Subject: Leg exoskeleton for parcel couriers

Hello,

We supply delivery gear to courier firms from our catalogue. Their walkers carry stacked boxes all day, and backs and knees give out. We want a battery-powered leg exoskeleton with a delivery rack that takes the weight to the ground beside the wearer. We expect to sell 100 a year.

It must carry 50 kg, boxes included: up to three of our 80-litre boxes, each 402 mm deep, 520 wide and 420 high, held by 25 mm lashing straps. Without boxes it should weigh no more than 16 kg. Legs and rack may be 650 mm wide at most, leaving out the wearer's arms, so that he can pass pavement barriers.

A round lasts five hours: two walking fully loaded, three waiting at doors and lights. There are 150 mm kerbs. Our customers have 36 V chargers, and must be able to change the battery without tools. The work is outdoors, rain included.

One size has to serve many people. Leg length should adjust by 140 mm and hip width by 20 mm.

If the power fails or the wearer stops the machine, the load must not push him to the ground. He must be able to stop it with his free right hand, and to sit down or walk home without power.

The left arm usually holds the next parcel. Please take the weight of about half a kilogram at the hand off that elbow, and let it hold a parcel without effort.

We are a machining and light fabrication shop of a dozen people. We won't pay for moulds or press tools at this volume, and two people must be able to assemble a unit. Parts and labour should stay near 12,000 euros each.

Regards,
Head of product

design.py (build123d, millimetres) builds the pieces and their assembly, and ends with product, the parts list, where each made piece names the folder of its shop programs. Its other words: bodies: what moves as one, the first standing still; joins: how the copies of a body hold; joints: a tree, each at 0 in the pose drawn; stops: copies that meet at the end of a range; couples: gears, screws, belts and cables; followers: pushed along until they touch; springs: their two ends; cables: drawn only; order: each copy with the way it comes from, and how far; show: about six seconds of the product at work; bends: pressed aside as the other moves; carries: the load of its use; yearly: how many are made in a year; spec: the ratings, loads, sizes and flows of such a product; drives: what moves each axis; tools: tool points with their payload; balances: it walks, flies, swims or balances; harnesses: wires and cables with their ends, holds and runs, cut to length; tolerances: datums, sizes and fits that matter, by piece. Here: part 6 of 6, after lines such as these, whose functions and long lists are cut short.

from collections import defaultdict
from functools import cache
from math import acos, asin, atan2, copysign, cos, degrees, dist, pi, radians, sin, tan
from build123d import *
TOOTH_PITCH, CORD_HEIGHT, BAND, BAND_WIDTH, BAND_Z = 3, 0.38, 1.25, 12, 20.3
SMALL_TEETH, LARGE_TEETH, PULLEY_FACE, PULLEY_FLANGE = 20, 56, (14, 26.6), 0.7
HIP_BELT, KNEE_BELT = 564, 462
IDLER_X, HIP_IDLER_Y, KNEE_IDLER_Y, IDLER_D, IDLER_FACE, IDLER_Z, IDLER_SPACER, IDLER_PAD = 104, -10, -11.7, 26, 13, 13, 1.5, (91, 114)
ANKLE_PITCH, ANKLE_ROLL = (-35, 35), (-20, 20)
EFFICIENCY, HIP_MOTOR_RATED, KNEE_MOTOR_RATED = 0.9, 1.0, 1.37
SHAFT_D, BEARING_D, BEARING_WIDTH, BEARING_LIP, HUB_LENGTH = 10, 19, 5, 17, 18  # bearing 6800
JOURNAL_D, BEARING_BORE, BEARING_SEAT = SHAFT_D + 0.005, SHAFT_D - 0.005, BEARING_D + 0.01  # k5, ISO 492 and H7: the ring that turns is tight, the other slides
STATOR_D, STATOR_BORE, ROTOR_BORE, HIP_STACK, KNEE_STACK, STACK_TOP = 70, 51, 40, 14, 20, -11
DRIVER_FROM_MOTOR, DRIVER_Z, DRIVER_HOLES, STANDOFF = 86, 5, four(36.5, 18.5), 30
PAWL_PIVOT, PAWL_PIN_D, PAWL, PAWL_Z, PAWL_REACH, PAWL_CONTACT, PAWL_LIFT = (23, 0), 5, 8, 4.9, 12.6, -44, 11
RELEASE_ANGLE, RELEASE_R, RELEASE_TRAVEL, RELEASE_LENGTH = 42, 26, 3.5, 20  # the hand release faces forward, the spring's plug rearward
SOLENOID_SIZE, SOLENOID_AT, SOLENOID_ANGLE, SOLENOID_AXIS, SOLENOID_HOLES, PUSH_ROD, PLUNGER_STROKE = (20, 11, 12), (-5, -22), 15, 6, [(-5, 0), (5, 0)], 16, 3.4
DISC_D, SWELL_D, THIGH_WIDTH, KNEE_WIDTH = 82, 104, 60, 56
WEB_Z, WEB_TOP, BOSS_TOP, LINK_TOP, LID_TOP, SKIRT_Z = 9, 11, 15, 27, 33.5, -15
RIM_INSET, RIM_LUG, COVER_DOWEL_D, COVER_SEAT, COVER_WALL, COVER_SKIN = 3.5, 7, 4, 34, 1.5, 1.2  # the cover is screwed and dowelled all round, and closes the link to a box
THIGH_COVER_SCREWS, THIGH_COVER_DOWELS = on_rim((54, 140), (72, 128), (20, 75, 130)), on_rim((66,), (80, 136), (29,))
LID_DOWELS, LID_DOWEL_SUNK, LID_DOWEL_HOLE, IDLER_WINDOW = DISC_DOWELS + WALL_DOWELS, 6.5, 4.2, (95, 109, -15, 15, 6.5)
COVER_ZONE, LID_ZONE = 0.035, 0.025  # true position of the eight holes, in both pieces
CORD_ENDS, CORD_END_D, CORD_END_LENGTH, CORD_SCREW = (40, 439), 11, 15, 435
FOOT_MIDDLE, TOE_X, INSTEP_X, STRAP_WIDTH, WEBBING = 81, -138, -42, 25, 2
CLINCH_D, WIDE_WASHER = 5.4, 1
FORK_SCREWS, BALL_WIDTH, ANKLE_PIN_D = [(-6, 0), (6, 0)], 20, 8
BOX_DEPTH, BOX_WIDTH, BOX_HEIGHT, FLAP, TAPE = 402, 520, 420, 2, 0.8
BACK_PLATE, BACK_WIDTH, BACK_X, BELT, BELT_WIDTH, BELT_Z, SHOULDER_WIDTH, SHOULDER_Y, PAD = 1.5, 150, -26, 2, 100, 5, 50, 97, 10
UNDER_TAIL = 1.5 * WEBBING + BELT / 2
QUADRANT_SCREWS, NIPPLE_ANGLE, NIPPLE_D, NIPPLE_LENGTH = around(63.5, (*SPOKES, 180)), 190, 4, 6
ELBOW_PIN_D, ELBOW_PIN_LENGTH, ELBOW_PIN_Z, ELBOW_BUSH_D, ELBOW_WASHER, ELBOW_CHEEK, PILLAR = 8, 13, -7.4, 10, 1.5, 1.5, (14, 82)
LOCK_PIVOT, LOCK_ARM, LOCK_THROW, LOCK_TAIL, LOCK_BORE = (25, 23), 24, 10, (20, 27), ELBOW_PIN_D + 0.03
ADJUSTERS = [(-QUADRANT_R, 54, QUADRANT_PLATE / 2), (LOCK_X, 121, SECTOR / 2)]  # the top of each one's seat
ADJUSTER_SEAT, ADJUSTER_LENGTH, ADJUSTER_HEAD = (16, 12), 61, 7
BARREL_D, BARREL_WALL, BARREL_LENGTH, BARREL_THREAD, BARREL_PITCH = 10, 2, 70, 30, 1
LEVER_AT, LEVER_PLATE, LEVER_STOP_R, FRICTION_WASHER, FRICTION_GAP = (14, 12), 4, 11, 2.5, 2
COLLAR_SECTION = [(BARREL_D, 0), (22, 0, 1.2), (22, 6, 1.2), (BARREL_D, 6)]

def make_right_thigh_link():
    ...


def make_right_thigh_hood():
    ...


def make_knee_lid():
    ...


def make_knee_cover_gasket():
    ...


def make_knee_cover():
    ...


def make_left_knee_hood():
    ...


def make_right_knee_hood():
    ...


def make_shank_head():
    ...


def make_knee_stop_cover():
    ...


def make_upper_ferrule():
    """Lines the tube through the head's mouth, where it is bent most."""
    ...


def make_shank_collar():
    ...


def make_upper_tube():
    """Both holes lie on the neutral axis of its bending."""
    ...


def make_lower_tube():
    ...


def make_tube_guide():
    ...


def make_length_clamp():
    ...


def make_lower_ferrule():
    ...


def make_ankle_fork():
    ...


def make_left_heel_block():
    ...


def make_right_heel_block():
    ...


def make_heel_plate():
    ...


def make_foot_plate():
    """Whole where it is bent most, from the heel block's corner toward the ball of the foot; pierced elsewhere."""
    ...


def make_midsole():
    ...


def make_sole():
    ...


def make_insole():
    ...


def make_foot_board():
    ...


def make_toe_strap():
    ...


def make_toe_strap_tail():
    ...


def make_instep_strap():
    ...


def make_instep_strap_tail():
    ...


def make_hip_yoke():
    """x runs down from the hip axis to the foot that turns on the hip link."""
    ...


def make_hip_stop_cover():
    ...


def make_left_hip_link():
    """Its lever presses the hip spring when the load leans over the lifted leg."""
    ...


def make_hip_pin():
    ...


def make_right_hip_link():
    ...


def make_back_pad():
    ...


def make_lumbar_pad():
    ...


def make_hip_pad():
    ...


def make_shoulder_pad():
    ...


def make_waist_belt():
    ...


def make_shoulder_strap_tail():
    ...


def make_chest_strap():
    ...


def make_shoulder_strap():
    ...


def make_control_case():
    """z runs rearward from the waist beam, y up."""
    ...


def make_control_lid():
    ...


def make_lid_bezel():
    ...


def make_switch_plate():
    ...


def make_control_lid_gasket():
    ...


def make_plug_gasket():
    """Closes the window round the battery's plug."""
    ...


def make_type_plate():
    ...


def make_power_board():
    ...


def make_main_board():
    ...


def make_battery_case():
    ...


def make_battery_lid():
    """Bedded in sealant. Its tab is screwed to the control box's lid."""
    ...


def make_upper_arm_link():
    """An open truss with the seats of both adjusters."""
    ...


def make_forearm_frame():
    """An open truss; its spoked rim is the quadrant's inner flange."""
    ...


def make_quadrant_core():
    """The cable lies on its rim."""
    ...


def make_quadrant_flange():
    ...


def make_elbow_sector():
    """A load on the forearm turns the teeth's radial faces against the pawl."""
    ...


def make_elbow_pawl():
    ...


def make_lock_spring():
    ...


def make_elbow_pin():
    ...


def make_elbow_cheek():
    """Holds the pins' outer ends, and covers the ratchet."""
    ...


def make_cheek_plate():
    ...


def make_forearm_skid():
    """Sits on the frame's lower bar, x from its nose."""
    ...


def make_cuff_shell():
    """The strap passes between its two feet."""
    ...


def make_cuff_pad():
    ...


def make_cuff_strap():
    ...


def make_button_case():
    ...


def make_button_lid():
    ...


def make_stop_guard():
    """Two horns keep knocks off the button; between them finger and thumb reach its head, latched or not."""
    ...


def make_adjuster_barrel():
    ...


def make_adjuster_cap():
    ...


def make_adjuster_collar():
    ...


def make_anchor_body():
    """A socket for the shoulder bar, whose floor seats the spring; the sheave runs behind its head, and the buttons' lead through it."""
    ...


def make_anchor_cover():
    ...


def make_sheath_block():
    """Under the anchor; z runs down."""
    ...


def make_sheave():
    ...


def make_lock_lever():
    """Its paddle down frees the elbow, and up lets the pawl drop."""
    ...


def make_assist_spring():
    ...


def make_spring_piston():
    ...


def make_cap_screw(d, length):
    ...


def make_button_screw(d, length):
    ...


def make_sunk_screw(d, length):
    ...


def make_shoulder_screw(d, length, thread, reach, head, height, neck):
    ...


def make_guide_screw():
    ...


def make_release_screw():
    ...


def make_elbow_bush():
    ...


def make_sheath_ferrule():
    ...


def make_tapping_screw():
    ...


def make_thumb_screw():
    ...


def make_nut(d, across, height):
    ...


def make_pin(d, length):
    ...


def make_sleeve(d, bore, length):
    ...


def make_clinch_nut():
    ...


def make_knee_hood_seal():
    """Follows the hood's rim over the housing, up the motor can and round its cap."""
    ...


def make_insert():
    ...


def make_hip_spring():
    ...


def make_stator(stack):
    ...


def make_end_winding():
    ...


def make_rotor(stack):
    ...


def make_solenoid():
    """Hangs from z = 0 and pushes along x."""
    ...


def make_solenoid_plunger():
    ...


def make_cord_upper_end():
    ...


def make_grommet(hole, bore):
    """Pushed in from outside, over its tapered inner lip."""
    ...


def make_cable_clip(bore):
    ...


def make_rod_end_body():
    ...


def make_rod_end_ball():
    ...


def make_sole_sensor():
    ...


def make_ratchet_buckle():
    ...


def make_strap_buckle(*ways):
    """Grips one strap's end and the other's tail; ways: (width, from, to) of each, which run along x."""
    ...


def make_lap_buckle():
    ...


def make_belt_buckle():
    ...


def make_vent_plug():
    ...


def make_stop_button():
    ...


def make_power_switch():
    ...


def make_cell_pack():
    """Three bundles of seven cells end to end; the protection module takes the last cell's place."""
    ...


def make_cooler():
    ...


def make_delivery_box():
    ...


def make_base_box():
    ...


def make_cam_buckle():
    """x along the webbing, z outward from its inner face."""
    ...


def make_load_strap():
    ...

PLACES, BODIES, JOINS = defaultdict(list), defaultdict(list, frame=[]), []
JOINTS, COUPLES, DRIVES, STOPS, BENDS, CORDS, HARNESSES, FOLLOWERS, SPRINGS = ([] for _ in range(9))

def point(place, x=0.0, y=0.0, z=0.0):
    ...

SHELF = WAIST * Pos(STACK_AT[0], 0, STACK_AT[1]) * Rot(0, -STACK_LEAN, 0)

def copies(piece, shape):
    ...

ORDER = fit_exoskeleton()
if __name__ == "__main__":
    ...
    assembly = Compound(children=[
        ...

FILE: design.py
        *copies("Release screw", make_release_screw()),  # Release screw
        *copies("Knee brake solenoid", make_solenoid()),  # Knee brake solenoid
        *copies("Knee brake plunger", make_solenoid_plunger()),  # Knee brake plunger
        *copies("Cap screw M2x4", make_cap_screw(2, 4)),  # Cap screw M2x4
        *copies("Knee stator", make_stator(KNEE_STACK)),  # Knee stator
        *copies("Knee rotor", make_rotor(KNEE_STACK)),  # Knee rotor
        *copies("Knee end winding", make_end_winding()),  # Knee end winding
        *copies("Knee lid", make_knee_lid()),  # Knee lid
        *copies("Sunk screw M3x12", make_sunk_screw(3, 12)),  # Sunk screw M3x12
        *copies("Left knee hood", make_left_knee_hood()),  # Left knee hood
        *copies("Small grommet", make_grommet(6, 4)),  # Small grommet
        *copies("Knee hood seal", make_knee_hood_seal()),  # Knee hood seal
        *copies("Knee cover gasket", make_knee_cover_gasket()),  # Knee cover gasket
        *copies("Knee cover", make_knee_cover()),  # Knee cover
        *copies("Cap screw M2.5x14", make_cap_screw(2.5, 14)),  # Cap screw M2.5x14
        *copies("Hip yoke", make_hip_yoke()),  # Hip yoke
        *copies("Hip stop cover", make_hip_stop_cover()),  # Hip stop cover
        *copies("Cable clip", make_cable_clip(6)),  # Cable clip
        *copies("Small cable clip", make_cable_clip(3.5)),  # Small cable clip
        *copies("Button screw M4x8", make_button_screw(4, 8)),  # Button screw M4x8
        *copies("Shank head", make_shank_head()),  # Shank head
        *copies("Knee stop cover", make_knee_stop_cover()),  # Knee stop cover
        *copies("Upper ferrule", make_upper_ferrule()),  # Upper ferrule
        *copies("Shank collar", make_shank_collar()),  # Shank collar
        *copies("Coiled cord upper end", make_cord_upper_end()),  # Coiled cord upper end
        *copies("Upper tube", make_upper_tube()),  # Upper tube
        *copies("Length clamp", make_length_clamp()),  # Length clamp
        *copies("Lower tube", make_lower_tube()),  # Lower tube
        *copies("Coiled cord lower end", make_pin(CORD_END_D, CORD_END_LENGTH)),  # Coiled cord lower end
        *copies("Tube guide", make_tube_guide()),  # Tube guide
        *copies("Lower ferrule", make_lower_ferrule()),  # Lower ferrule
        *copies("Thin nut M10", make_nut(10, 16, 5)),  # Thin nut M10
        *copies("Rod end body", make_rod_end_body()),  # Rod end body
        *copies("Rod end ball", make_rod_end_ball()),  # Rod end ball
        *copies("Guide screw", make_guide_screw()),  # Guide screw
        *copies("Cap screw M4x14", make_cap_screw(4, 14)),  # Cap screw M4x14
        *copies("Left heel block", make_left_heel_block()),  # Left heel block
        *copies("Ankle fork", make_ankle_fork()),  # Ankle fork
        *copies("Cap screw M5x12", make_cap_screw(5, 12)),  # Cap screw M5x12
        *copies("Foot board", make_foot_board()),  # Foot board
        *copies("Cap screw M2x6", make_cap_screw(2, 6)),  # Cap screw M2x6
        *copies("Ankle pin", make_shoulder_screw(ANKLE_PIN_D, 25, 6, 11, 13, 5.5, 3)),  # Ankle pin
        *copies("Heel plate", make_heel_plate()),  # Heel plate
        *copies("Foot plate", make_foot_plate()),  # Foot plate
        *copies("Midsole", make_midsole()),  # Midsole
        *copies("Sole", make_sole()),  # Sole
        *copies("Sole sensor", make_sole_sensor()),  # Sole sensor
        *copies("Insole", make_insole()),  # Insole
        *copies("Toe strap", make_toe_strap()),  # Toe strap
        *copies("Toe strap tail", make_toe_strap_tail()),  # Toe strap tail
        *copies("Clinch nut", make_clinch_nut()),  # Clinch nut
        *copies("Wide washer M4", make_sleeve(12, 4.3, WIDE_WASHER)),  # Wide washer M4
        *copies("Ratchet buckle", make_ratchet_buckle()),  # Ratchet buckle
        *copies("Instep strap", make_instep_strap()),  # Instep strap
        *copies("Instep strap tail", make_instep_strap_tail()),  # Instep strap tail
        *copies("Button screw M4x10", make_button_screw(4, 10)),  # Button screw M4x10
        *copies("Left hip link", make_left_hip_link()),  # Left hip link
        *copies("Right hip link", make_right_hip_link()),  # Right hip link
        *copies("Stop pin 8x20", make_pin(8, 20)),  # Stop pin 8x20
        *copies("Stop pin 6x20", make_pin(6, 20)),  # Stop pin 6x20
        *copies("Hip pin", make_hip_pin()),  # Hip pin
        *copies("Hip spring", make_hip_spring()),  # Hip spring
        *copies("Right thigh link", make_right_thigh_link()),  # Right thigh link
        *copies("Right thigh hood", make_right_thigh_hood()),  # Right thigh hood
        *copies("Right knee hood", make_right_knee_hood()),  # Right knee hood
        *copies("Right heel block", make_right_heel_block()),  # Right heel block
        *copies("Waist belt", make_waist_belt()),  # Waist belt
        *copies("Back pad", make_back_pad()),  # Back pad
        *copies("Lumbar pad", make_lumbar_pad()),  # Lumbar pad
        *copies("Hip pad", make_hip_pad()),  # Hip pad
        *copies("Shoulder pad", make_shoulder_pad()),  # Shoulder pad
        *copies("Shoulder strap", make_shoulder_strap()),  # Shoulder strap
        *copies("Shoulder strap tail", make_shoulder_strap_tail()),  # Shoulder strap tail
        *copies("Shoulder buckle", make_strap_buckle((SHOULDER_WIDTH, -UNDER_TAIL - BELT / 2, BELT / 2 - UNDER_TAIL), (STRAP_WIDTH, -WEBBING / 2, WEBBING / 2))),  # Shoulder buckle
        *copies("Chest strap", make_chest_strap()),  # Chest strap
        *copies("Chest buckle", make_lap_buckle()),  # Chest buckle
        *copies("Button screw M4x12", make_button_screw(4, 12)),  # Button screw M4x12
        *copies("Lock nut M4", make_nut(4, 7, 5)),  # Lock nut M4
        *copies("Belt buckle", make_belt_buckle()),  # Belt buckle
        *copies("Spring piston", make_spring_piston()),  # Spring piston
        *copies("Assist spring", make_assist_spring()),  # Assist spring
        *copies("Anchor body", make_anchor_body()),  # Anchor body
        *copies("Anchor cover", make_anchor_cover()),  # Anchor cover
        *copies("Sheave", make_sheave()),  # Sheave
        *copies("Sheath block", make_sheath_block()),  # Sheath block
        *copies("Sheath ferrule", make_sheath_ferrule()),  # Sheath ferrule
        *copies("Lock lever", make_lock_lever()),  # Lock lever
        *copies("Cable nipple", make_pin(NIPPLE_D, NIPPLE_LENGTH)),  # Cable nipple
        *copies("Friction washer", make_sleeve(14, PAWL_PIN_D + 0.2, FRICTION_WASHER)),  # Friction washer
        *copies("Wide washer M5", make_sleeve(15, 5.3, 1.2)),  # Wide washer M5
        *copies("Upper arm link", make_upper_arm_link()),  # Upper arm link
        *copies("Elbow pin", make_elbow_pin()),  # Elbow pin
        *copies("Forearm frame", make_forearm_frame()),  # Forearm frame
        *copies("Elbow bush", make_elbow_bush()),  # Elbow bush
        *copies("Elbow sector", make_elbow_sector()),  # Elbow sector
        *copies("Quadrant core", make_quadrant_core()),  # Quadrant core
        *copies("Quadrant flange", make_quadrant_flange()),  # Quadrant flange
        *copies("Forearm skid", make_forearm_skid()),  # Forearm skid
        *copies("Elbow pawl", make_elbow_pawl()),  # Elbow pawl
        *copies("Lock spring", make_lock_spring()),  # Lock spring
        *copies("Elbow cheek", make_elbow_cheek()),  # Elbow cheek
        *copies("Cheek plate", make_cheek_plate()),  # Cheek plate
        *copies("Cuff shell", make_cuff_shell()),  # Cuff shell
        *copies("Cuff pad", make_cuff_pad()),  # Cuff pad
        *copies("Cuff strap", make_cuff_strap()),  # Cuff strap
        *copies("Button case", make_button_case()),  # Button case
        *copies("Button lid", make_button_lid()),  # Button lid
        *copies("Cuff buckle", make_lap_buckle()),  # Cuff buckle
        *copies("Elbow washer", make_sleeve(15, ELBOW_PIN_D + 0.2, ELBOW_WASHER)),  # Elbow washer
        *copies("Sunk screw M3x8", make_sunk_screw(3, 8)),  # Sunk screw M3x8
        *copies("Button screw M4x16", make_button_screw(4, 16)),  # Button screw M4x16
        *copies("Adjuster barrel", make_adjuster_barrel()),  # Adjuster barrel
        *copies("Adjuster collar", make_adjuster_collar()),  # Adjuster collar
        *copies("Adjuster cap", make_adjuster_cap()),  # Adjuster cap
        *copies("Stop guard", make_stop_guard()),  # Stop guard
        *copies("Stop button", make_stop_button()),  # Stop button
        *copies("Mode button", make_power_switch()),  # Mode button
        *copies("Panel nut", make_nut(16, 19, 4)),  # Panel nut
        *copies("Tapping screw", make_tapping_screw()),  # Tapping screw
        *copies("Control case", make_control_case()),  # Control case
        *copies("Power switch", make_power_switch()),  # Power switch
        *copies("Insert M5", make_insert()),  # Insert M5
        *copies("Washer M5", make_sleeve(10, 5.3, 1)),  # Washer M5
        *copies("Cap screw M5x14", make_cap_screw(5, 14)),  # Cap screw M5x14
        *copies("Power board", make_power_board()),  # Power board
        *copies("Main board", make_main_board()),  # Main board
        *copies("Control lid", make_control_lid()),  # Control lid
        *copies("Control lid gasket", make_control_lid_gasket()),  # Control lid gasket
        *copies("Plug gasket", make_plug_gasket()),  # Plug gasket
        *copies("Vent plug", make_vent_plug()),  # Vent plug
        *copies("Type plate", make_type_plate()),  # Type plate
        *copies("Lid bezel", make_lid_bezel()),  # Lid bezel
        *copies("Switch plate", make_switch_plate()),  # Switch plate
        *copies("Cooler", make_cooler()),  # Cooler
        *copies("Battery case", make_battery_case()),  # Battery case
        *copies("Cell pack", make_cell_pack()),  # Cell pack
        *copies("Battery lid", make_battery_lid()),  # Battery lid
        *copies("Thumb screw", make_thumb_screw()),  # Thumb screw
        *copies("Base box", make_base_box()),  # Base box
        *copies("Delivery box", make_delivery_box()),  # Delivery box
        *copies("Load strap", make_load_strap()),  # Load strap
        *copies("Cam buckle", make_cam_buckle()),  # Cam buckle
    ])

# ================================================================ Product
HARD_ALLOY, ALLOY, SHEET_ALLOY, GEAR_STEEL, TOUGH_STEEL = "aluminium 7075-T6", "aluminium 6061-T6", "aluminium 5052-H32", "case-hardening steel 16MnCr5", "alloy steel 42CrMo4"
BRIGHT, BLACK, POWDER, DARK = "aluminium", "black anodised", "black paint", "#17181c plastic"
MADE = {
    (GEAR_STEEL, "steel"): ["Sun shaft", "Second sun", "First planet", "Planet", "Knee brake disc", "Knee brake pawl"],
    (GEAR_STEEL, "blackened steel"): ["Elbow sector", "Elbow pawl"],
    ("spring steel", "steel"): ["Pawl spring", "Lock spring", "Assist spring"],
    ("stainless steel 303", "stainless steel"): ["Elbow pin"],
    ("acetal (POM)", "black plastic"): ["Sheave", "Spring piston"],
    (TOUGH_STEEL, "steel"): ["Ring gear", "Input carrier", "Knee input carrier", "Motor shaft"],
    (TOUGH_STEEL, "nickel"): ["Hip pin"],
    (HARD_ALLOY, BRIGHT): ["Output carrier", "Carrier cheek", "Left thigh link", "Right thigh link", "Knee housing", "Knee lid", "Bearing bridge", "Upper ferrule", "Lower ferrule", "Length clamp", "Ankle fork", "Brace eye",
                           "Idler roller", "Idler eccentric"],
    (HARD_ALLOY, BLACK): ["Bearing housing", "Hip bearing housing", "Thigh cover", "Knee bracket", "Shank head", "Hip yoke", "Left hip link", "Right hip link", "Left hip bracket", "Right hip bracket", "Upper tube", "Lower tube", "Foot plate", "Shoulder bar",
                          "Upper arm link", "Forearm frame", "Elbow cheek"],
    (ALLOY, BRIGHT): ["Rotor hub", "Knee cover", "Thigh cap", "Rail cap", "Adjuster cap", "Adjuster collar", "Adjuster barrel", "Rail bush", "Shank collar", "Stop guard", "Sheath block", "Quadrant flange"],
    (SHEET_ALLOY, BRIGHT): ["Type plate", "Heel plate", "Cheek plate", "Lid bezel", "Switch plate"],
    (ALLOY, BLACK): ["Motor can", "Motor cap", "Left heel block", "Right heel block", "Waist beam", "Brace tube", "Anchor body", "Anchor cover", "Lock lever", "Quadrant core"],
    (SHEET_ALLOY, "grey paint"): ["Side plate"],
    (ALLOY, POWDER): ["Cross rail", "Front rail", "Side rail", "Edge rail", "Rail ear", "Strap rail", "Back hoop", "Bar saddle", "Gusset"],
    (SHEET_ALLOY, POWDER): ["Back plate", "Belt web"],
    ("brass C360", "brass"): ["Magnet holder", "Magnet plug"],
    ("PA12", "white plastic"): ["Tube guide"],
    ("PA12", DARK): ["Thigh inlay", "Strap collar", "Hip stop cover", "Knee stop cover", "Left thigh hood", "Right thigh hood", "Left knee hood", "Right knee hood", "Control case", "Control lid", "Battery lid",
                     "Button case", "Button lid", "Cuff shell", "Corner guard"],
    ("PA12", "#2a3340 plastic"): ["Battery case", "Forearm skid"],
    ("rubber NR", "black rubber"): ["Sole"],
    ("foam", "black foam"): ["Midsole", "Insole", "Back pad", "Lumbar pad", "Hip pad", "Shoulder pad", "Cuff pad", "Thigh hood gasket", "Knee cover gasket", "Control lid gasket", "Plug gasket"],
    ("fabric", "black fabric"): ["Toe strap", "Toe strap tail", "Instep strap", "Instep strap tail", "Waist belt", "Shoulder strap", "Shoulder strap tail", "Chest strap", "Cuff strap"],
    ("FR4", "green"): ["Encoder board", "Driver board", "Foot board", "Power board", "Main board"],
}
STANDARDS = {"Cap screw": "ISO4762", "Button screw": "ISO7380", "Sunk screw": "ISO10642", "Set screw": "ISO4026", "Dowel": "ISO2338", "Thin nut": "ISO4035", "Lock nut": "ISO10511", "Washer": "ISO7089"}


def unit(name, material, finish, grams, **words):
    return {"bought": name, "material": material, "finish": finish, "grams": grams, **words}


def thread(male, d, pitch, z0, z1, at=(0, 0)):
    return {"male": male, "d": d, "pitch": pitch, "from": [*at, z0], "to": [*at, z1]}


MOTOR = f"frameless brushless motor 70 x {HIP_STACK}, 36 V, 10 A, {HIP_MOTOR_RATED} N m, 4200 rpm, with thermistor and flexible leads"
KNEE_MOTOR = f"frameless brushless motor 70 x {KNEE_STACK}, 36 V, 13 A, {KNEE_MOTOR_RATED} N m, 4000 rpm, with thermistor and flexible leads"
SOLENOID, IDLER_BEARING = "open-frame push solenoid 20 x 11 x 12, captive plunger, stroke 4, 12 V 1 W, 9 W at 10% duty, with leads", "sealed ball bearing 6703, 17 x 23 x 4"
ROLLER_BEARING, ROD_END = "crossed roller bearing 50 x 66 x 8, slim, 7.2 kN", "high-misalignment rod end M10, male, right-hand, bore 8, 21 degrees each way, 14 kN"
CORD, BOX, LASHING = "coiled cord 4 x 0.08 mm2, 300 to 500 mm, with moulded ends and straight tails", "insulated delivery box 80 l", "lashing strap 25 mm x 4 m, polyester webbing, with cam buckle"
BOUGHT = {
    "Stator": unit(MOTOR, "laminated silicon steel", "steel", 164),
    "End winding": unit(MOTOR, "copper, potted", "copper", 34),
    "Rotor": unit(MOTOR, "steel ring with neodymium magnets", "nickel", 92),
    "Knee stator": unit(KNEE_MOTOR, "laminated silicon steel", "steel", 234),
    "Knee end winding": unit(KNEE_MOTOR, "copper, potted", "copper", 34),
    "Knee rotor": unit(KNEE_MOTOR, "steel ring with neodymium magnets", "nickel", 123),
    "Ball bearing outer ring": {"bought": "BEARING 6800"},
    "Ball bearing inner ring": {"bought": "BEARING 6800"},
    "Planet bearing outer ring": {"bought": "BEARING 688"},
    "Planet bearing inner ring": {"bought": "BEARING 688"},
    "Idler bearing outer ring": unit(IDLER_BEARING, "bearing steel", "ground steel", 2.4),
    "Idler bearing inner ring": unit(IDLER_BEARING, "bearing steel", "ground steel", 1.6),
    "Knee brake solenoid": unit(SOLENOID, "steel", "zinc steel", 10.5, threads=[thread(False, 2, 0.4, 0, -2.8, at) for at in SOLENOID_HOLES]),
    "Knee brake plunger": unit(SOLENOID, "steel", "nickel", 2),
    "Tolerance ring": unit("torque-limiting tolerance ring 12 x 13.5 x 6, slips at 4 N m", "stainless spring steel", "stainless steel", 0.5),
    "Pawl pin": unit("shoulder screw 5 x 8, M4, 12.9", "alloy steel", "blackened steel", 3.5, threads=[thread(True, 4, 0.7, -1.5, -7)]),
    "Release screw": unit("knurled thumb screw DIN 653 M4 x 20, stainless, with locking patch", "stainless steel", "stainless steel", 7, threads=[thread(True, 4, 0.7, 0, -RELEASE_LENGTH)]),
    "Thrust washer": unit("hardened thrust washer 8 x 16 x 0.5", "hardened steel", "ground steel", 0.6),
    "Sun washer": unit("hardened shim washer DIN 988 3 x 6 x 0.5", "hardened steel", "ground steel", 0.1),
    "Output bearing outer ring": unit(ROLLER_BEARING, "bearing steel", "ground steel", 46),
    "Output bearing inner ring": unit(ROLLER_BEARING, "bearing steel", "ground steel", 34),
    "Output seal": unit("lip seal G 55 x 63, NBR", "rubber NBR", "black rubber", 5),
    "Needle bush": unit("drawn cup needle bearing HK0810, 8 x 12 x 10", "bearing steel", "bright steel", 3),
    "Planet pin": unit("hardened bearing roller 8 x 28, h5, 60 HRC", "hardened steel", "ground steel", 11),
    "Stop pin 6x20": unit("hardened dowel pin ISO 8734 6 x 20, 60 HRC", "hardened steel", "ground steel", 4.4),
    "Stop pin 8x20": unit("hardened dowel pin ISO 8734 8 x 20, 60 HRC", "hardened steel", "ground steel", 7.8),
    "Encoder rod": unit("stainless shaft 3 h9 x 58", "stainless steel", "stainless steel", 3),
    "Encoder magnet": unit("diametric encoder magnet 6 x 2.5", "neodymium", "nickel", 0.5),
    "Encoder spacer 4 mm": unit("nylon spacer 4.5 x 2.2 x 4", "PA6", "white plastic", 0.1),
    "Encoder spacer 6 mm": unit("nylon spacer 4.5 x 2.2 x 6", "PA6", "white plastic", 0.1),
    "Brace spacer": unit("aluminium spacer 14 x 6.4 x 3", "aluminium", "aluminium", 1),
    "Key": unit("parallel key DIN6885 A 3 x 3 x 12, steel C45", "steel C45", "steel", 0.8),
    "Large pulley": unit(f"timing pulley GT3 3M, {LARGE_TEETH} teeth, 12 mm belt, webbed, bore 10 with keyway", "aluminium", "aluminium", 31),
    "Small pulley": unit(f"timing pulley GT3 3M, {SMALL_TEETH} teeth, 12 mm belt, flanged, bore 10 with keyway", "steel", "blackened steel", 20),
    "Idler spacer": unit("bearing spacer ring 17 x 19 x 1.5", "steel", "steel", 0.6),
    "Hip belt": unit(f"timing belt GT3 3M, {BAND_WIDTH} wide, endless, {HIP_BELT} long, glass cords", "rubber CR", "black rubber", 16),
    "Knee belt": unit(f"timing belt GT3 3M, {BAND_WIDTH} wide, endless, {KNEE_BELT} long, glass cords", "rubber CR", "black rubber", 13),
    "Stop pad": unit("self-adhesive urethane pad 10 x 14 x 1.5, 95 Shore A", "TPU", "black rubber", 0.25),
    "Hip spring": unit("urethane die spring ISO 10069-1, 32 x 13.5 x 25, 90 Shore A, 720 N/mm", "polyurethane rubber", "black rubber", 20),
    "Knee hood seal": unit("self-adhesive closed-cell EPDM foam sealing strip 2 x 1.5, cut to length", "foam", "black foam", 0.2),

    "Standoff": unit("hexagon standoff M3 x 30, male-female, aluminium", "aluminium", "aluminium", 2, threads=[thread(True, 3, 0.5, 0, -6), thread(False, 3, 0.5, STANDOFF, STANDOFF - 8)]),
    "Large grommet": unit("rubber grommet for a 9 mm hole, 9 x 6, 2 mm panel", "rubber EPDM", "black rubber", 0.3),
    "Small grommet": unit("rubber grommet for a 6 mm hole, 6 x 4, 2 mm panel", "rubber EPDM", "black rubber", 0.2),
    "Bus grommet": unit("split rubber grommet for a 16 mm hole, 16 x 6, 2 mm panel", "rubber EPDM", "black rubber", 1.1),
    "Tail grommet": unit("split rubber grommet for a 9 mm hole, 9 x 3.5, 2 mm panel", "rubber EPDM", "black rubber", 0.4),
    "Vent plug": unit("membrane vent plug for a 12 mm hole, IP67, stainless", "stainless steel", "stainless steel", 9),
    "Tube plug": unit("end plug for 20 x 1.2 tube, black", "LDPE", "black plastic", 1.5),
    "Rail plug": unit("end plug for 20 x 20 x 1.2 square tube, black", "LDPE", "black plastic", 2),
    "Cap plug": unit("flush plug for a 30 mm bore, black", "LDPE", "black plastic", 1.8),
    "Small cable clip": unit("nylon P-clip 3.5 mm, 10 wide, M4, black", "PA6", "black plastic", 0.7),
    "Cable clip": unit("nylon P-clip 6 mm, 10 wide, M4, black", "PA6", "black plastic", 0.7),
    "Rod end body": unit(ROD_END, "zinc steel", "zinc steel", 37, threads=[thread(True, 10, 1.5, -48, -19)]),
    "Rod end ball": unit(ROD_END, "bearing steel", "chrome", 17),
    "Ankle pin": unit("shoulder screw 8 x 25, M6, ISO 7379, stainless, with locking patch", "stainless steel", "stainless steel", 17, threads=[thread(True, 6, 1, -3, -11)]),
    "Thick washer M8": unit("heavy washer DIN 7349 8.4 x 21 x 4, zinc steel", "mild steel", "zinc steel", 9),
    "Guide screw": unit("dog point set screw M4 x 8, ISO 4028, stainless, with locking patch", "stainless steel", "stainless steel", 0.5, threads=[thread(True, 4, 0.7, 0, -6)]),
    "Wide washer M4": unit("large washer ISO7093 M4, 12 x 1, zinc steel", "mild steel", "zinc steel", 0.8),
    "Clinch nut": {"bought": "CLINCH M4"},
    "Hip bush": unit("flanged composite bush 20 x 23 x 11.5, flange 30", "steel strip with sintered bronze and PTFE lining", "tin-plated steel", 12),
    "Coiled cord upper end": unit(CORD, "PVC", "black plastic", 2),
    "Coiled cord lower end": unit(CORD, "PVC", "black plastic", 14),
    "Sole sensor": unit("film pressure sensor insole, heel and toe zones, 3.3 V", "PET", "grey plastic", 12),
    "Ratchet buckle": unit("ratchet clamp buckle 25 mm, nylon", "PA6", "black plastic", 16),
    "Belt buckle": unit("quick-release clamp buckle for 50 mm webbing, adjustable at both ends", "acetal (POM)", "black plastic", 26),
    "Shoulder buckle": unit("cam clamp buckle, 50 to 25 mm webbing", "acetal (POM)", "black plastic", 12),
    "Chest buckle": unit("quick-release clamp buckle for 25 mm webbing", "acetal (POM)", "black plastic", 8),
    "Stop button": unit("emergency stop button 16 mm, 30 mm head, short body, twist release, 2 NC, 1 A 60 V", "PA6", "red plastic", 14, threads=[thread(True, 16, 1, -9, 0)]),
    "Power switch": unit("latching push switch 16 mm, IP65, 1 A 60 V", "stainless steel", "stainless steel", 12, threads=[thread(True, 16, 1, -9, 0)]),
    "Mode button": unit("momentary push switch 16 mm with red and green ring lamp, IP65, 1 A 60 V", "stainless steel", "stainless steel", 12, threads=[thread(True, 16, 1, -9, 0)]),
    "Panel nut": unit("panel nut M16 x 1", "PA6", "grey plastic", 1, threads=[thread(False, 16, 1, 0, 4)]),
    "Brake resistor": unit("aluminium-clad resistor 4.7 ohm 50 W", "aluminium", "brass", 32),
    "Cooler": unit("extruded heat sink 40 x 30 x 8, bright", "aluminium", "aluminium", 9.5),
    "Thermostat": unit("bimetal thermostat TO-220, opens at 70 C, 1 A 48 V, gold contacts, with leads", "PPS", "black plastic", 2.5),
    "Dowel sleeve": unit("hardened dowel sleeve 8 x 6.3 x 8", "hardened steel", "ground steel", 1.2),
    "Elbow bush": unit("flanged polymer plain bearing 8 x 10 x 7.5, flange 15", "PA6", "dark grey plastic", 0.5),
    "Elbow washer": unit("polymer thrust washer 8 x 15 x 1.5", "PA6", "dark grey plastic", 0.3),
    "Friction washer": unit("rubber washer 14 x 5.2 x 2.5, NBR 70 Shore A", "rubber NBR", "black rubber", 0.4),
    "Wide washer M5": unit("large washer ISO7093 M5, 15 x 1.2, zinc steel", "mild steel", "zinc steel", 1.4),
    "Sheath ferrule": unit("ferrule 7 x 10, crimped on lined Bowden sheath 6 mm", "steel", "blackened steel", 0.9),
    "Cable nipple": unit("nipple 4 x 6, soldered on stainless Bowden wire 1.5 mm, 7 x 19", "brass", "nickel", 0.6),
    "Cuff buckle": unit("quick-release clamp buckle for 25 mm webbing", "acetal (POM)", "black plastic", 8),
    "Cell pack": unit("lithium-ion battery pack 10S2P 18650, 36 V 7 Ah, 20 A, with protection module and thermistor", "steel", "#3f7f5a plastic", 1020),
    "Thumb screw": unit("captive knurled thumb screw M5 x 12, stainless", "stainless steel", "stainless steel", 13, threads=[thread(True, 5, 0.8, 0, -12)]),
    "Insert M5": {"bought": "INSERT M5x8"},
    "Tapping screw": {"bought": "TAPPING 2.9x9.5"},
    "Delivery box": unit(BOX, "PP", "#1c63b8 plastic", 1800, prop=True),
    "Base box": unit(BOX + ", with webbing tabs", "PP", "#1c63b8 plastic", 1850, prop=True),
    "Load strap": unit(LASHING, "fabric", "#c8322a fabric", 80),
    "Cam buckle": unit(LASHING, "zinc", "zinc steel", 35),
}
PIECES = {name: {"folder": name.lower().replace(" ", "_"), "material": material, "finish": finish} for (material, finish), names in MADE.items() for name in names}
PIECES |= {name: {"bought": f"{STANDARDS[kind]} {size}"} for name in PLACES for kind, _, size in [name.rpartition(" ")] if kind in STANDARDS} | BOUGHT
for name in ("Sunk screw M3x12", "Cap screw M2.5x14", "Cap screw M4x14", "Button screw M3x20", "Button screw M4x8", "Button screw M4x10", "Button screw M4x12", "Button screw M10x20"):
    PIECES[name]["finish"] = "zinc steel"
PIECES["Button screw M8x20"]["finish"] = "blackened steel"
PIECES["Adjuster barrel"]["threads"] = [thread(True, BARREL_D, BARREL_PITCH, 0, BARREL_THREAD)]
PIECES["Adjuster collar"]["threads"] = [thread(False, BARREL_D, BARREL_PITCH, 0, COLLAR_SECTION[-1][1])]
PIECES["Upper arm link"]["threads"] = [{"male": False, "d": BARREL_D, "pitch": BARREL_PITCH, "from": [x, y, z], "to": [x, y - ADJUSTER_SEAT[1], z]} for x, y, z in ADJUSTERS]


def dowel_pattern(dowels, zone, z, width, datum_b):
    """Holes that are reamed in one set-up with their datums, and measured at 20 C. A is the joint face, and C the farthest hole."""
    places = [[round(x, 3), round(y, 3), z] for x, y in dowels]
    return {"general": "ISO 2768-mK", "datums": [[IDLER_X, (width - COVER_WALL) / 2, LINK_TOP], datum_b, max(places)],
            "features": [{"at": place, "size": "H7", "position": zone, "ra": 0.8} for place in places]}


IN_LINK, IN_COVER, SUN_SEAT = LINK_TOP - 2, LINK_TOP + 2, [BEARING_SEAT / 2, 0, BOSS_TOP - BEARING_WIDTH / 2]
TOLERANCES = {
    "Left thigh link": dowel_pattern(THIGH_COVER_DOWELS, COVER_ZONE, IN_LINK, THIGH_WIDTH, SUN_SEAT),
    "Right thigh link": dowel_pattern(THIGH_COVER_DOWELS, COVER_ZONE, IN_LINK, THIGH_WIDTH, SUN_SEAT),
    "Thigh cover": dowel_pattern(THIGH_COVER_DOWELS, COVER_ZONE, IN_COVER, THIGH_WIDTH, [*min(THIGH_COVER_DOWELS), IN_COVER]),
    "Knee housing": dowel_pattern(LID_DOWELS, LID_ZONE, IN_LINK, KNEE_WIDTH, SUN_SEAT),
    "Knee lid": dowel_pattern(LID_DOWELS, LID_ZONE, IN_COVER, KNEE_WIDTH, [BEARING_SEAT / 2, 0, IN_COVER]),
    "together": [["Output carrier", "Carrier cheek"]],  # the pins are pressed into both: each cheek is reamed through its own carrier, and the two are marked as a pair
}


def stride(left, right, seconds=0.7, **more):
    move = {f"{side} {joint}": 0 for side in ("left", "right") for joint in ("abduction", "rotation")}
    swing = min(30, right[0] - left[0])
    move |= {"left shoulder.turn": swing / 4, "left elbow": swing - abs(swing) / 2}
    for side, (hip, knee) in (("left", left), ("right", right)):
        move |= {f"{side} hip": hip, f"{side} knee": knee, f"{side} ankle.turn": max(ANKLE_PITCH[0], min(ANKLE_PITCH[1] - 5, knee - hip))}
    return {"move": move | {name.replace("_", " "): value for name, value in more.items()}, "seconds": seconds}


product = {
    "name": "Load-carrying lower limb exoskeleton",
    "yearly": 100,
    "pieces": PIECES,
    "bodies": BODIES,
    "joins": JOINS,
    "joints": JOINTS,
    "stops": STOPS,
    "couples": COUPLES,
    "bends": BENDS,
    "followers": FOLLOWERS,
    "springs": SPRINGS,
    # The full load asks 70 N m of each knee on two feet, 140 on one, 216 on a kerb and 94 RMS in walking; at the tool point, 57 and 113 N m of a hip
    # Each knee's pawl drops whenever the wearer stands still or the drive rail falls. It holds 319 N m against folding and lets the knee straighten, and the hips coast, so he can still catch himself with a step
    # A thumb screw in front of each knee's motor lifts the pawl without power, for sitting down or walking home
    "drives": DRIVES,
    # 36 V: pack, 20 A fuse, two drive switches in series, a 10 A fuse to each leg; by hip bus and knee bus to the drivers, which together draw 8 A a leg over a stride and 13 A for half a second at most
    # Each drive switch is opened by its own contact of the stop button; the first also by the brake resistor's thermostat, the second by the main board
    # 12 V, 1 A: the power board's converter; with CAN by the board link to the main board, by the buses to the drivers, by the coiled cords to the foot boards
    # 3.3 V: a regulator on each of these boards, which also feeds its encoders or its sole sensor
    # Each motor (hip 10 A, 17 A peak; knee 13 A, 30 A peak), its thermistor, its two encoders and each knee's solenoid (0.25 A to lift, a third of it to hold) have their own leads to the driver beside them
    # A chopper behind a 5 A fuse burns returned power in the resistor, 440 W in pulses; the mode button sets the assistance, its lamp shows the charge, and the main board's buzzer warns before the pack is empty
    # An inertial sensor on the main board reads how far the back leans, and the buzzer also warns when that is too far
    "harnesses": HARNESSES,
    "cables": CORDS,
    "order": ORDER,
    "tolerances": TOLERANCES,
    "tools": [{"on": "Side rail-1", "at": point(SHELF, BOX_DEPTH / 2), "payload_kg": 50}],
    "carries": [{"on": ["Side rail-1", "Side rail-2"], "newtons": 490}],
    "balances": True,  # it walks, but the wearer keeps the balance
    "spec": {"grams": 16000, "volts": 36, "run_hours": 5,
             # The hours are a courier's round: two of walking under the full load at 110 W, three of standing on the brakes at 8 W
             # The second sun takes 3/16 of these loads, on four planets: 1465 N on a tooth at most
             "loads": [{"joint": drive["joint"], "newton_metres": drive["peak"]} for drive in DRIVES if drive["joint"].endswith(("hip", "knee"))]},
    "show": [stride((24, 36), (-4, 2)), stride((16, 2), (-14, 4)), stride((0, 2), (26, 40)), stride((-14, 4), (16, 2)), stride((26, 42), (0, 2)), stride((0, 2), (0, 2)),
             stride((0, 0), (58, 62), 1, right_abduction=12, right_rotation=10), stride((8, 16), (0, 0), 1, left_abduction=10, left_rotation=-8), stride((0, 0), (0, 0)),
             stride((0, 0), (0, 0), 0.2, left_knee_brake=PLUNGER_STROKE, right_knee_brake=PLUNGER_STROKE, left_elbow_lock=LOCK_THROW)],
}
